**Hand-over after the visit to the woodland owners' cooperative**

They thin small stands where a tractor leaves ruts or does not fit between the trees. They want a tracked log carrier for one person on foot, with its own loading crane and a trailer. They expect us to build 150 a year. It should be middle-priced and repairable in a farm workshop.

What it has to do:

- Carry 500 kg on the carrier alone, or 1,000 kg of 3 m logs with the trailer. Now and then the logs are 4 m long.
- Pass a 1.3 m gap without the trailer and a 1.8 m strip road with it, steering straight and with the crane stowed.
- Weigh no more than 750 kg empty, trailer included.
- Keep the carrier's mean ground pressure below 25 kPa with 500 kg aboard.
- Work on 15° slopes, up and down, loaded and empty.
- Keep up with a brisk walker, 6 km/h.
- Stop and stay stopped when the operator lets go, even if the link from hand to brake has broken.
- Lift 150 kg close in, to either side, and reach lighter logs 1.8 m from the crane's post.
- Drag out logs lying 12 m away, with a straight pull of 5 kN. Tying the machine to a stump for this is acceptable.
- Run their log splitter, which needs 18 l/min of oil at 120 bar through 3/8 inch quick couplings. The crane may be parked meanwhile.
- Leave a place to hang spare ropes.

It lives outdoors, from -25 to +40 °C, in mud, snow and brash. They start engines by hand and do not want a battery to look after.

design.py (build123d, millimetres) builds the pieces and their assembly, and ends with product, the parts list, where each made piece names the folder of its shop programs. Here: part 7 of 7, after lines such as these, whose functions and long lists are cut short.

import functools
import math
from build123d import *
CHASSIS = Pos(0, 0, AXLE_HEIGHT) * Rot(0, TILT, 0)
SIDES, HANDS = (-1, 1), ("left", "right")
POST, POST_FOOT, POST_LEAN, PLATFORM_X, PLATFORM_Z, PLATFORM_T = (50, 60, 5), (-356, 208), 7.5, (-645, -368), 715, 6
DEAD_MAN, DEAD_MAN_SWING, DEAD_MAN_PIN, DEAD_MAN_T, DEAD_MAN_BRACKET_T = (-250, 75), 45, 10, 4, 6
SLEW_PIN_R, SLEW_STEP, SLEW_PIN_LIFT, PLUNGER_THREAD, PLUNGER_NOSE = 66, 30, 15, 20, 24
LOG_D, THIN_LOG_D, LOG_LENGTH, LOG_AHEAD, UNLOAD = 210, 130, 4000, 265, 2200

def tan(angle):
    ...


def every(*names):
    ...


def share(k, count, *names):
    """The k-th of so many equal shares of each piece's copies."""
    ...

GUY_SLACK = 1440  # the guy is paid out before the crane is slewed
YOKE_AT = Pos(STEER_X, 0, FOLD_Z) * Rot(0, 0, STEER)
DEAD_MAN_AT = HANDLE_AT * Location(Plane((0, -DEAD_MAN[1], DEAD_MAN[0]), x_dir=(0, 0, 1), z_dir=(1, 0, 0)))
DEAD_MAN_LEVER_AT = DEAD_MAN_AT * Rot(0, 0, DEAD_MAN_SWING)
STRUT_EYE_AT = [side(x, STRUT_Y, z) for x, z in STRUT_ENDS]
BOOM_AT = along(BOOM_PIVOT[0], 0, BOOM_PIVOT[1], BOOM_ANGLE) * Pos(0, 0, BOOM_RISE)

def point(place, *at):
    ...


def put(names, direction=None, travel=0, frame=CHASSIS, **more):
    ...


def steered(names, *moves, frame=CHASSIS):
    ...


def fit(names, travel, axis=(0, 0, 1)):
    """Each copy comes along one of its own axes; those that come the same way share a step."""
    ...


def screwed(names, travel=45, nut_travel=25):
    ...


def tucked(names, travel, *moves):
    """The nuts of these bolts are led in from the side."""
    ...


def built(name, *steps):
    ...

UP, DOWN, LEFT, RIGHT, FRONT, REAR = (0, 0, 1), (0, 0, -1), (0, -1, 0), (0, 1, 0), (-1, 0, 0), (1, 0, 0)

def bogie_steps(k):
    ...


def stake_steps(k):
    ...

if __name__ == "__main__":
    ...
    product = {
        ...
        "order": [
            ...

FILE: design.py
            *built("nose", put("Nose channel"), put("Upper shelf", UP, 10), put("Lower shelf", DOWN, 10), put("Shelf cable stop", FRONT, 100), put("Front post", UP, 10), fit("Post gusset", 20, (1, 1, 0)), fit("Platform floor", 65, (-tan(POST_LEAN), 0, 1)), put("Winch platform", UP, 65), put(["Roller lug", "Strut foot-1"], UP, 10), fit("Post lug", 10, REAR),
                   put(["Hand winch", "Hand crank", "Crank grip", "Guy hook"], UP, 10), screwed("Hand winch bolt", 30, 18), fit("Guide roller", 10), screwed("Roller bolt", 50), put("Lead guide", FRONT, 10), screwed("Lead guide bolt", 30, 18)),
            *put("@nose", FRONT, 100), *fit("Nose bolt", 35), *tucked("Nose bolt", 20, (-250, 0, 0)), *fit(["Cable adjuster-1", "Cable adjuster-2", "Cable compensator"], 16),
            *built("skid", put("Skid plate"), put("Weld nut", LEFT, 240)), *put("@skid", DOWN, 220), *steered("Front skid bolt", (0, 0, 50), (-250, 0, 0)), *screwed("Rear skid bolt", 30, 18),
            *built("yoke", put("Yoke"), fit("Steering tube", 135), fit("Steering bush", 20), put("Steering sleeve", UP, 135), fit("Tiller sleeve", 20, FRONT), fit("Sleeve gusset-1", 70, DOWN), fit("Sleeve gusset-2", 70), fit("Sleeve ear", 15), fit("Tiller bush", 25), screwed("Fold stop")),
            *put("@yoke", FRONT, 120, CHASSIS * YOKE_AT), *screwed("Steering bolt", 185, 35), *steered("Steering stop", (0, 0, 40), (0, -150, 0)), *tucked("Steering stop", 22, (-100, 200, 0)),
            *built("tiller", put("Tiller sector"), fit("Tiller pin", 15, DOWN), fit("Tiller tube", 10, LEFT), fit("Dead man bracket", 30, RIGHT), fit("Handle cable stop", 10, DOWN), fit(every("Cable adjuster")[2:], 16),
                   fit("Stop switch", 210), fit("Hand lever", 160), fit("Grip", 130), fit("Brake pin-1", 35),
                   built("dead man", put("Palm plate"), put("Dead man lever", LEFT, 10, CHASSIS * DEAD_MAN_LEVER_AT)), put("@dead man", RIGHT, 80, CHASSIS * DEAD_MAN_AT),
                   fit(["Dead man pin", "Dead man stop", "Cable pin", "Brake pin-2"], 40), put("Lever spring", DOWN, 25, CHASSIS * DEAD_MAN_AT), fit(share(0, 2, "Cable lever base", "Cable lever"), 10), screwed("Lock lever bolt")),
            *put("@tiller", LEFT, 270, CHASSIS * YOKE_AT),
            *built("collar", put("Tiller collar"), fit("Tiller stub", 10, REAR)), *put("@collar", RIGHT, 55, CHASSIS * YOKE_AT), *screwed("Collar bolt", 80, 20),
            *put("Coupling", LEFT, 30), *built("cover", put("Cover face"), put("Front cover rim", RIGHT, 10), put("Rear cover rim", RIGHT, 10), put("Coupling guard", LEFT, 10), fit("Cover plug", 10)),
            *put("@cover", LEFT, 190), *fit("Cover screw, thread lock", 20),
            *built("pump", put("Pump plate"), put(["Pump", "Pump shaft"], LEFT, 45), screwed("Pump bolt", 35, 16)),
            *put("@pump", LEFT, 50), *fit(every("Post washer")[::2], 5), *fit(every("Post bolt, thread lock")[::2], 25),

            *built("crane",
                   put("Mast bridge"), put("Mast socket", UP, 10), fit("Mast gusset", 20, (1, 1, 0)), put("Socket collar", UP, 10), put("Guard bracket", REAR, 10), put(["Strut foot-2", "Slew valve seat"], FRONT, 10), fit("Mast bush", 40, DOWN),
                   built("mast", put("Mast foot"), put(["Mast spindle", "Slew peg"], DOWN, 30), put("Mast", UP, 20), put("Crossbar", UP, 10), put(["Chain plate", "Sheave lug"], UP, 10), put("Guy ring", FRONT, 10),
                         put("Boom lug-1", LEFT, 10), put("Boom lug-2", RIGHT, 10), put("Rope arm", REAR, 10), fit("Arm socket", 10, REAR), put("Guy block", in_place="opened")),
                   put("@mast", UP, 410), put("Spindle collar", DOWN, 30), steered(["Slew plunger", "Slew pin"], (0, 0, 45), (-100, 0, 0)), fit(["Slew valve", "Slew feeler"], 25)),
            *put("@crane", UP, 120), *screwed("Mast bridge bolt"),
            *built("strut", put("Strut"), fit("Strut lug", 10, REAR)), *put("@strut", LEFT, 300, turn={"at": point(CHASSIS * STRUT_EYE_AT[1]), "axis": list(RIGHT), "angle": 14}), *screwed("Strut bolt", 40, 22),
            *built("guard", put("Guard plate"), put("Guard hoop-1", LEFT, 490), put("Guard hoop-2", RIGHT, 490), put(["Hoop lug", "Guard foot"], FRONT, 10), put("Toolbox", FRONT, 20), screwed("Toolbox bolt")),
            *put("@guard", REAR, 300), *fit("Guard foot bolt", 35), *tucked("Guard foot bolt", 20, (0, 0, -48), (200, 0, 0), (0, 0, 300)),
            *fit("Guard bolt", 25), *tucked(every("Guard bolt")[::2], 16, (0, -500, 0)), *tucked(every("Guard bolt")[1::2], 16, (0, 30, 0), (0, 0, 400)),
            *built("tank", put("Tank shell"), put("Tank side", RIGHT, 10), put("Tank floor", DOWN, 10), put("Tank lid", UP, 10), put("Tank back", REAR, 10), put(["Suction stub", "Valve pad"], FRONT, 10),
                   put("Return filter", UP, 160), fit("Filter bolt, thread lock", 25), fit(["Hand throttle base", "Hand throttle"], 10), fit("Throttle bolt, thread lock", 20)),
            *steered("@tank", (-20, 0, 0), (0, 0, 530)), *fit("Tank bolt", 25), *tucked("Tank bolt", 16, (0, 0, 600)),

            *built("valve", put("Valve foot"), put("Valve shelf", FRONT, 10), put("Valve gusset", LEFT, 10), put(["Valve", "Valve lever", "Valve knob"], UP, 10), fit("Valve bolt, thread lock", 25), fit("Dust cap", 20)),
            *steered("@valve", (-10, 0, 0), (0, 0, 300)), *fit("Valve foot bolt, thread lock", 300), *fit(share(1, 2, "Cable lever base", "Cable lever"), 20), *screwed("Spool lever bolt"),
            *built("stay", put("Stay"), fit("Stay lug", 20, REAR)), *steered("@stay", (0, 0, 45), (-60, 0, 0), (0, -450, 0)), *screwed("Stay bolt"),
            *put("@mast sheave", UP, 90), *screwed("Mast sheave bolt", 75),
            *built("boom", put("Outer boom"), put("Boom tube", DOWN, 10, CHASSIS * BOOM_AT), put("Boom stop", LEFT, 75), fit("Boom valve seat", 10), fit("Boom bush", 20), fit(["Boom valve", "Boom feeler"], 45)),
            *put("@boom", REAR, 90, CHASSIS * BOOM_AT), *screwed("Boom bolt", 125, 35), *fit("Middle boom", 520, REAR),
            *built("inner boom", put("Inner boom"), fit("Head plate", 10), put("Head gusset", UP, 10, CHASSIS * BOOM_AT), put("Block spacer", REAR, 10, CHASSIS * BOOM_AT),
                   put("Block cheek-2", RIGHT, 10), put("Rope guide-2", LEFT, 50), put(["Guide spacer", "@tip sheave"], LEFT, 50), put("Rope guide-1", LEFT, 25), put("Block cheek-1", LEFT, 10),
                   screwed(["Block bolt", "Tip sheave bolt", "Rope guide bolt"], 75, 30)),
            *put("@inner boom", REAR, 760, CHASSIS * BOOM_AT), *fit("Lock pin", 85), *put("Stay chain", in_place="threaded"), *fit("Chain keeper", 60), *put("Load hook", DOWN, 60),

            *put("Wear disc", UP, 60),
            *built("swivel", put("Turntable"), put(["Kingpin boss", "Swivel lug"], UP, 15), fit("Latch stop", 25, DOWN), fit("Kingpin bush", 25), fit("Latch anchor", 15)),
            *put("@swivel", UP, 55), *fit("Kingpin washer", 10), *fit("Kingpin bolt, thread lock", 40),
            *built("bunk", put("Bunk beam"), put("Bunk cheek", DOWN, 80), put("Bunk blade", UP, 10), fit("Heel plate", 10, DOWN), fit("Latch peg", 35),
                   *[put(every(name)[::3], FRONT, 10) + put(every(name)[1:3], REAR, 10) for name in ("Ear packer", "Stake ear")], put("Hitch lug", REAR, 10),
                   stake_steps(0), stake_steps(1), fit("Stake bolt", 95), fit("Eye nut", 25)),
            *put("@bunk", UP, 130), *[step for s, stop in zip(SIDES, every("Tip stop")) for step in steered(stop, (0, 42 * s, 0), (200, 0, 0), (0, 0, 200))], *tucked("Tip stop", 25, (200, 0, 0), (0, 0, 200)),
            *built("latch", put("Latch"), fit("Latch eye", 15)), *[step for name in ("@latch", "Latch screw, thread lock", "Latch spring") for step in steered(name, (0, 30, 0), (-200, 0, 0), (0, 0, 200))],
            *steered("Latch pin", (0, -40, 0), (-200, 0, 0), (0, 0, 200)),
            *built("trailer",
                   put("Bolster"), put("Bogie leg-1", LEFT, 10, Pos()), put("Bogie leg-2", RIGHT, 10, Pos()), put("Inner leg", DOWN, 10, Pos()), fit("Bogie pin", 150), fit("Bogie peg", 15),
                   put("Stake socket", UP, 10, Pos()), fit("Socket gusset", 20, REAR), put(["Roller pocket", "Trailer rail"], FRONT, 10, Pos()), put("Trailer cross", DOWN, 10, Pos()), fit("Rail collar", 380, DOWN),
                   fit("Rail neck", 10, FRONT), fit("Hitch plate", 10, DOWN), fit("Hitch eye", 10, FRONT), fit(["Hitch race", "Hitch ball"], 30), screwed("Rail bolt", 85),
                   fit("Rear stake", 400, REAR), fit("Stake pin", 85), put("Lashing ring-1", LEFT, 10), put("Lashing ring-2", RIGHT, 10), bogie_steps(0), bogie_steps(1)),
            *put("@trailer", REAR, 100), *put("Shaft collar", REAR, 150), *put("Hitch spacer", UP, 150), *put("Hinge shaft", LEFT, 1010), *fit("Hinge washer", 10), *fit("Hinge bolt, thread lock", 25),
            *[step for log in every("Log", "Thin log") for step in put(log, REAR, LOG_LENGTH + 200, Pos())], *put("Strap", in_place="tied"),
        ],
        "show": [
            {"move": {"dead man": DEAD_MAN_SWING}, "seconds": 0.4},
            {"move": {"travel": 360, "roll": 490}, "seconds": 1.4, "steady": True},
            {"move": {"steering": -40}, "seconds": 0.8},
            {"move": {"steering": 0, "tiller fold": 40}, "seconds": 0.7},
            {"move": {"dead man": 0}, "seconds": 0.2},
            {"move": {"slew pin": SLEW_PIN_LIFT, "hand crank": GUY_SLACK}, "seconds": 0.7},
            {"move": {"slew": -2 * SLEW_STEP}, "seconds": 0.9},
            {"move": {"slew pin": 0}, "seconds": 0.2},
            {"move": {"winch lever": 15, "winch": 900}, "seconds": 0.9},
            {"move": {"winch lever": -15, "winch": 0}, "seconds": 0.9},
        ],
        "carries": [{"on": ["Bunk blade-1"], "newtons": 4900}, {"on": ["Bolster-1"], "newtons": 4900}, {"on": ["Sheave-2"], "newtons": 1470}],
        "tolerances": {"together": [["Left case", "Right case"]]},
        # 485 kg for the carrier with all its equipment; the trailer's 100 kg are an estimate
        "spec": {"grams": 585000, "use": "vehicle, outdoor", "celsius": [-25, 40], "rpm": 3600,
                 "loads": [{"on": "Sheave-2", "newtons": 6600, "way": [0, 0, -1]}]},  # the winch stalled on a full drum
    }
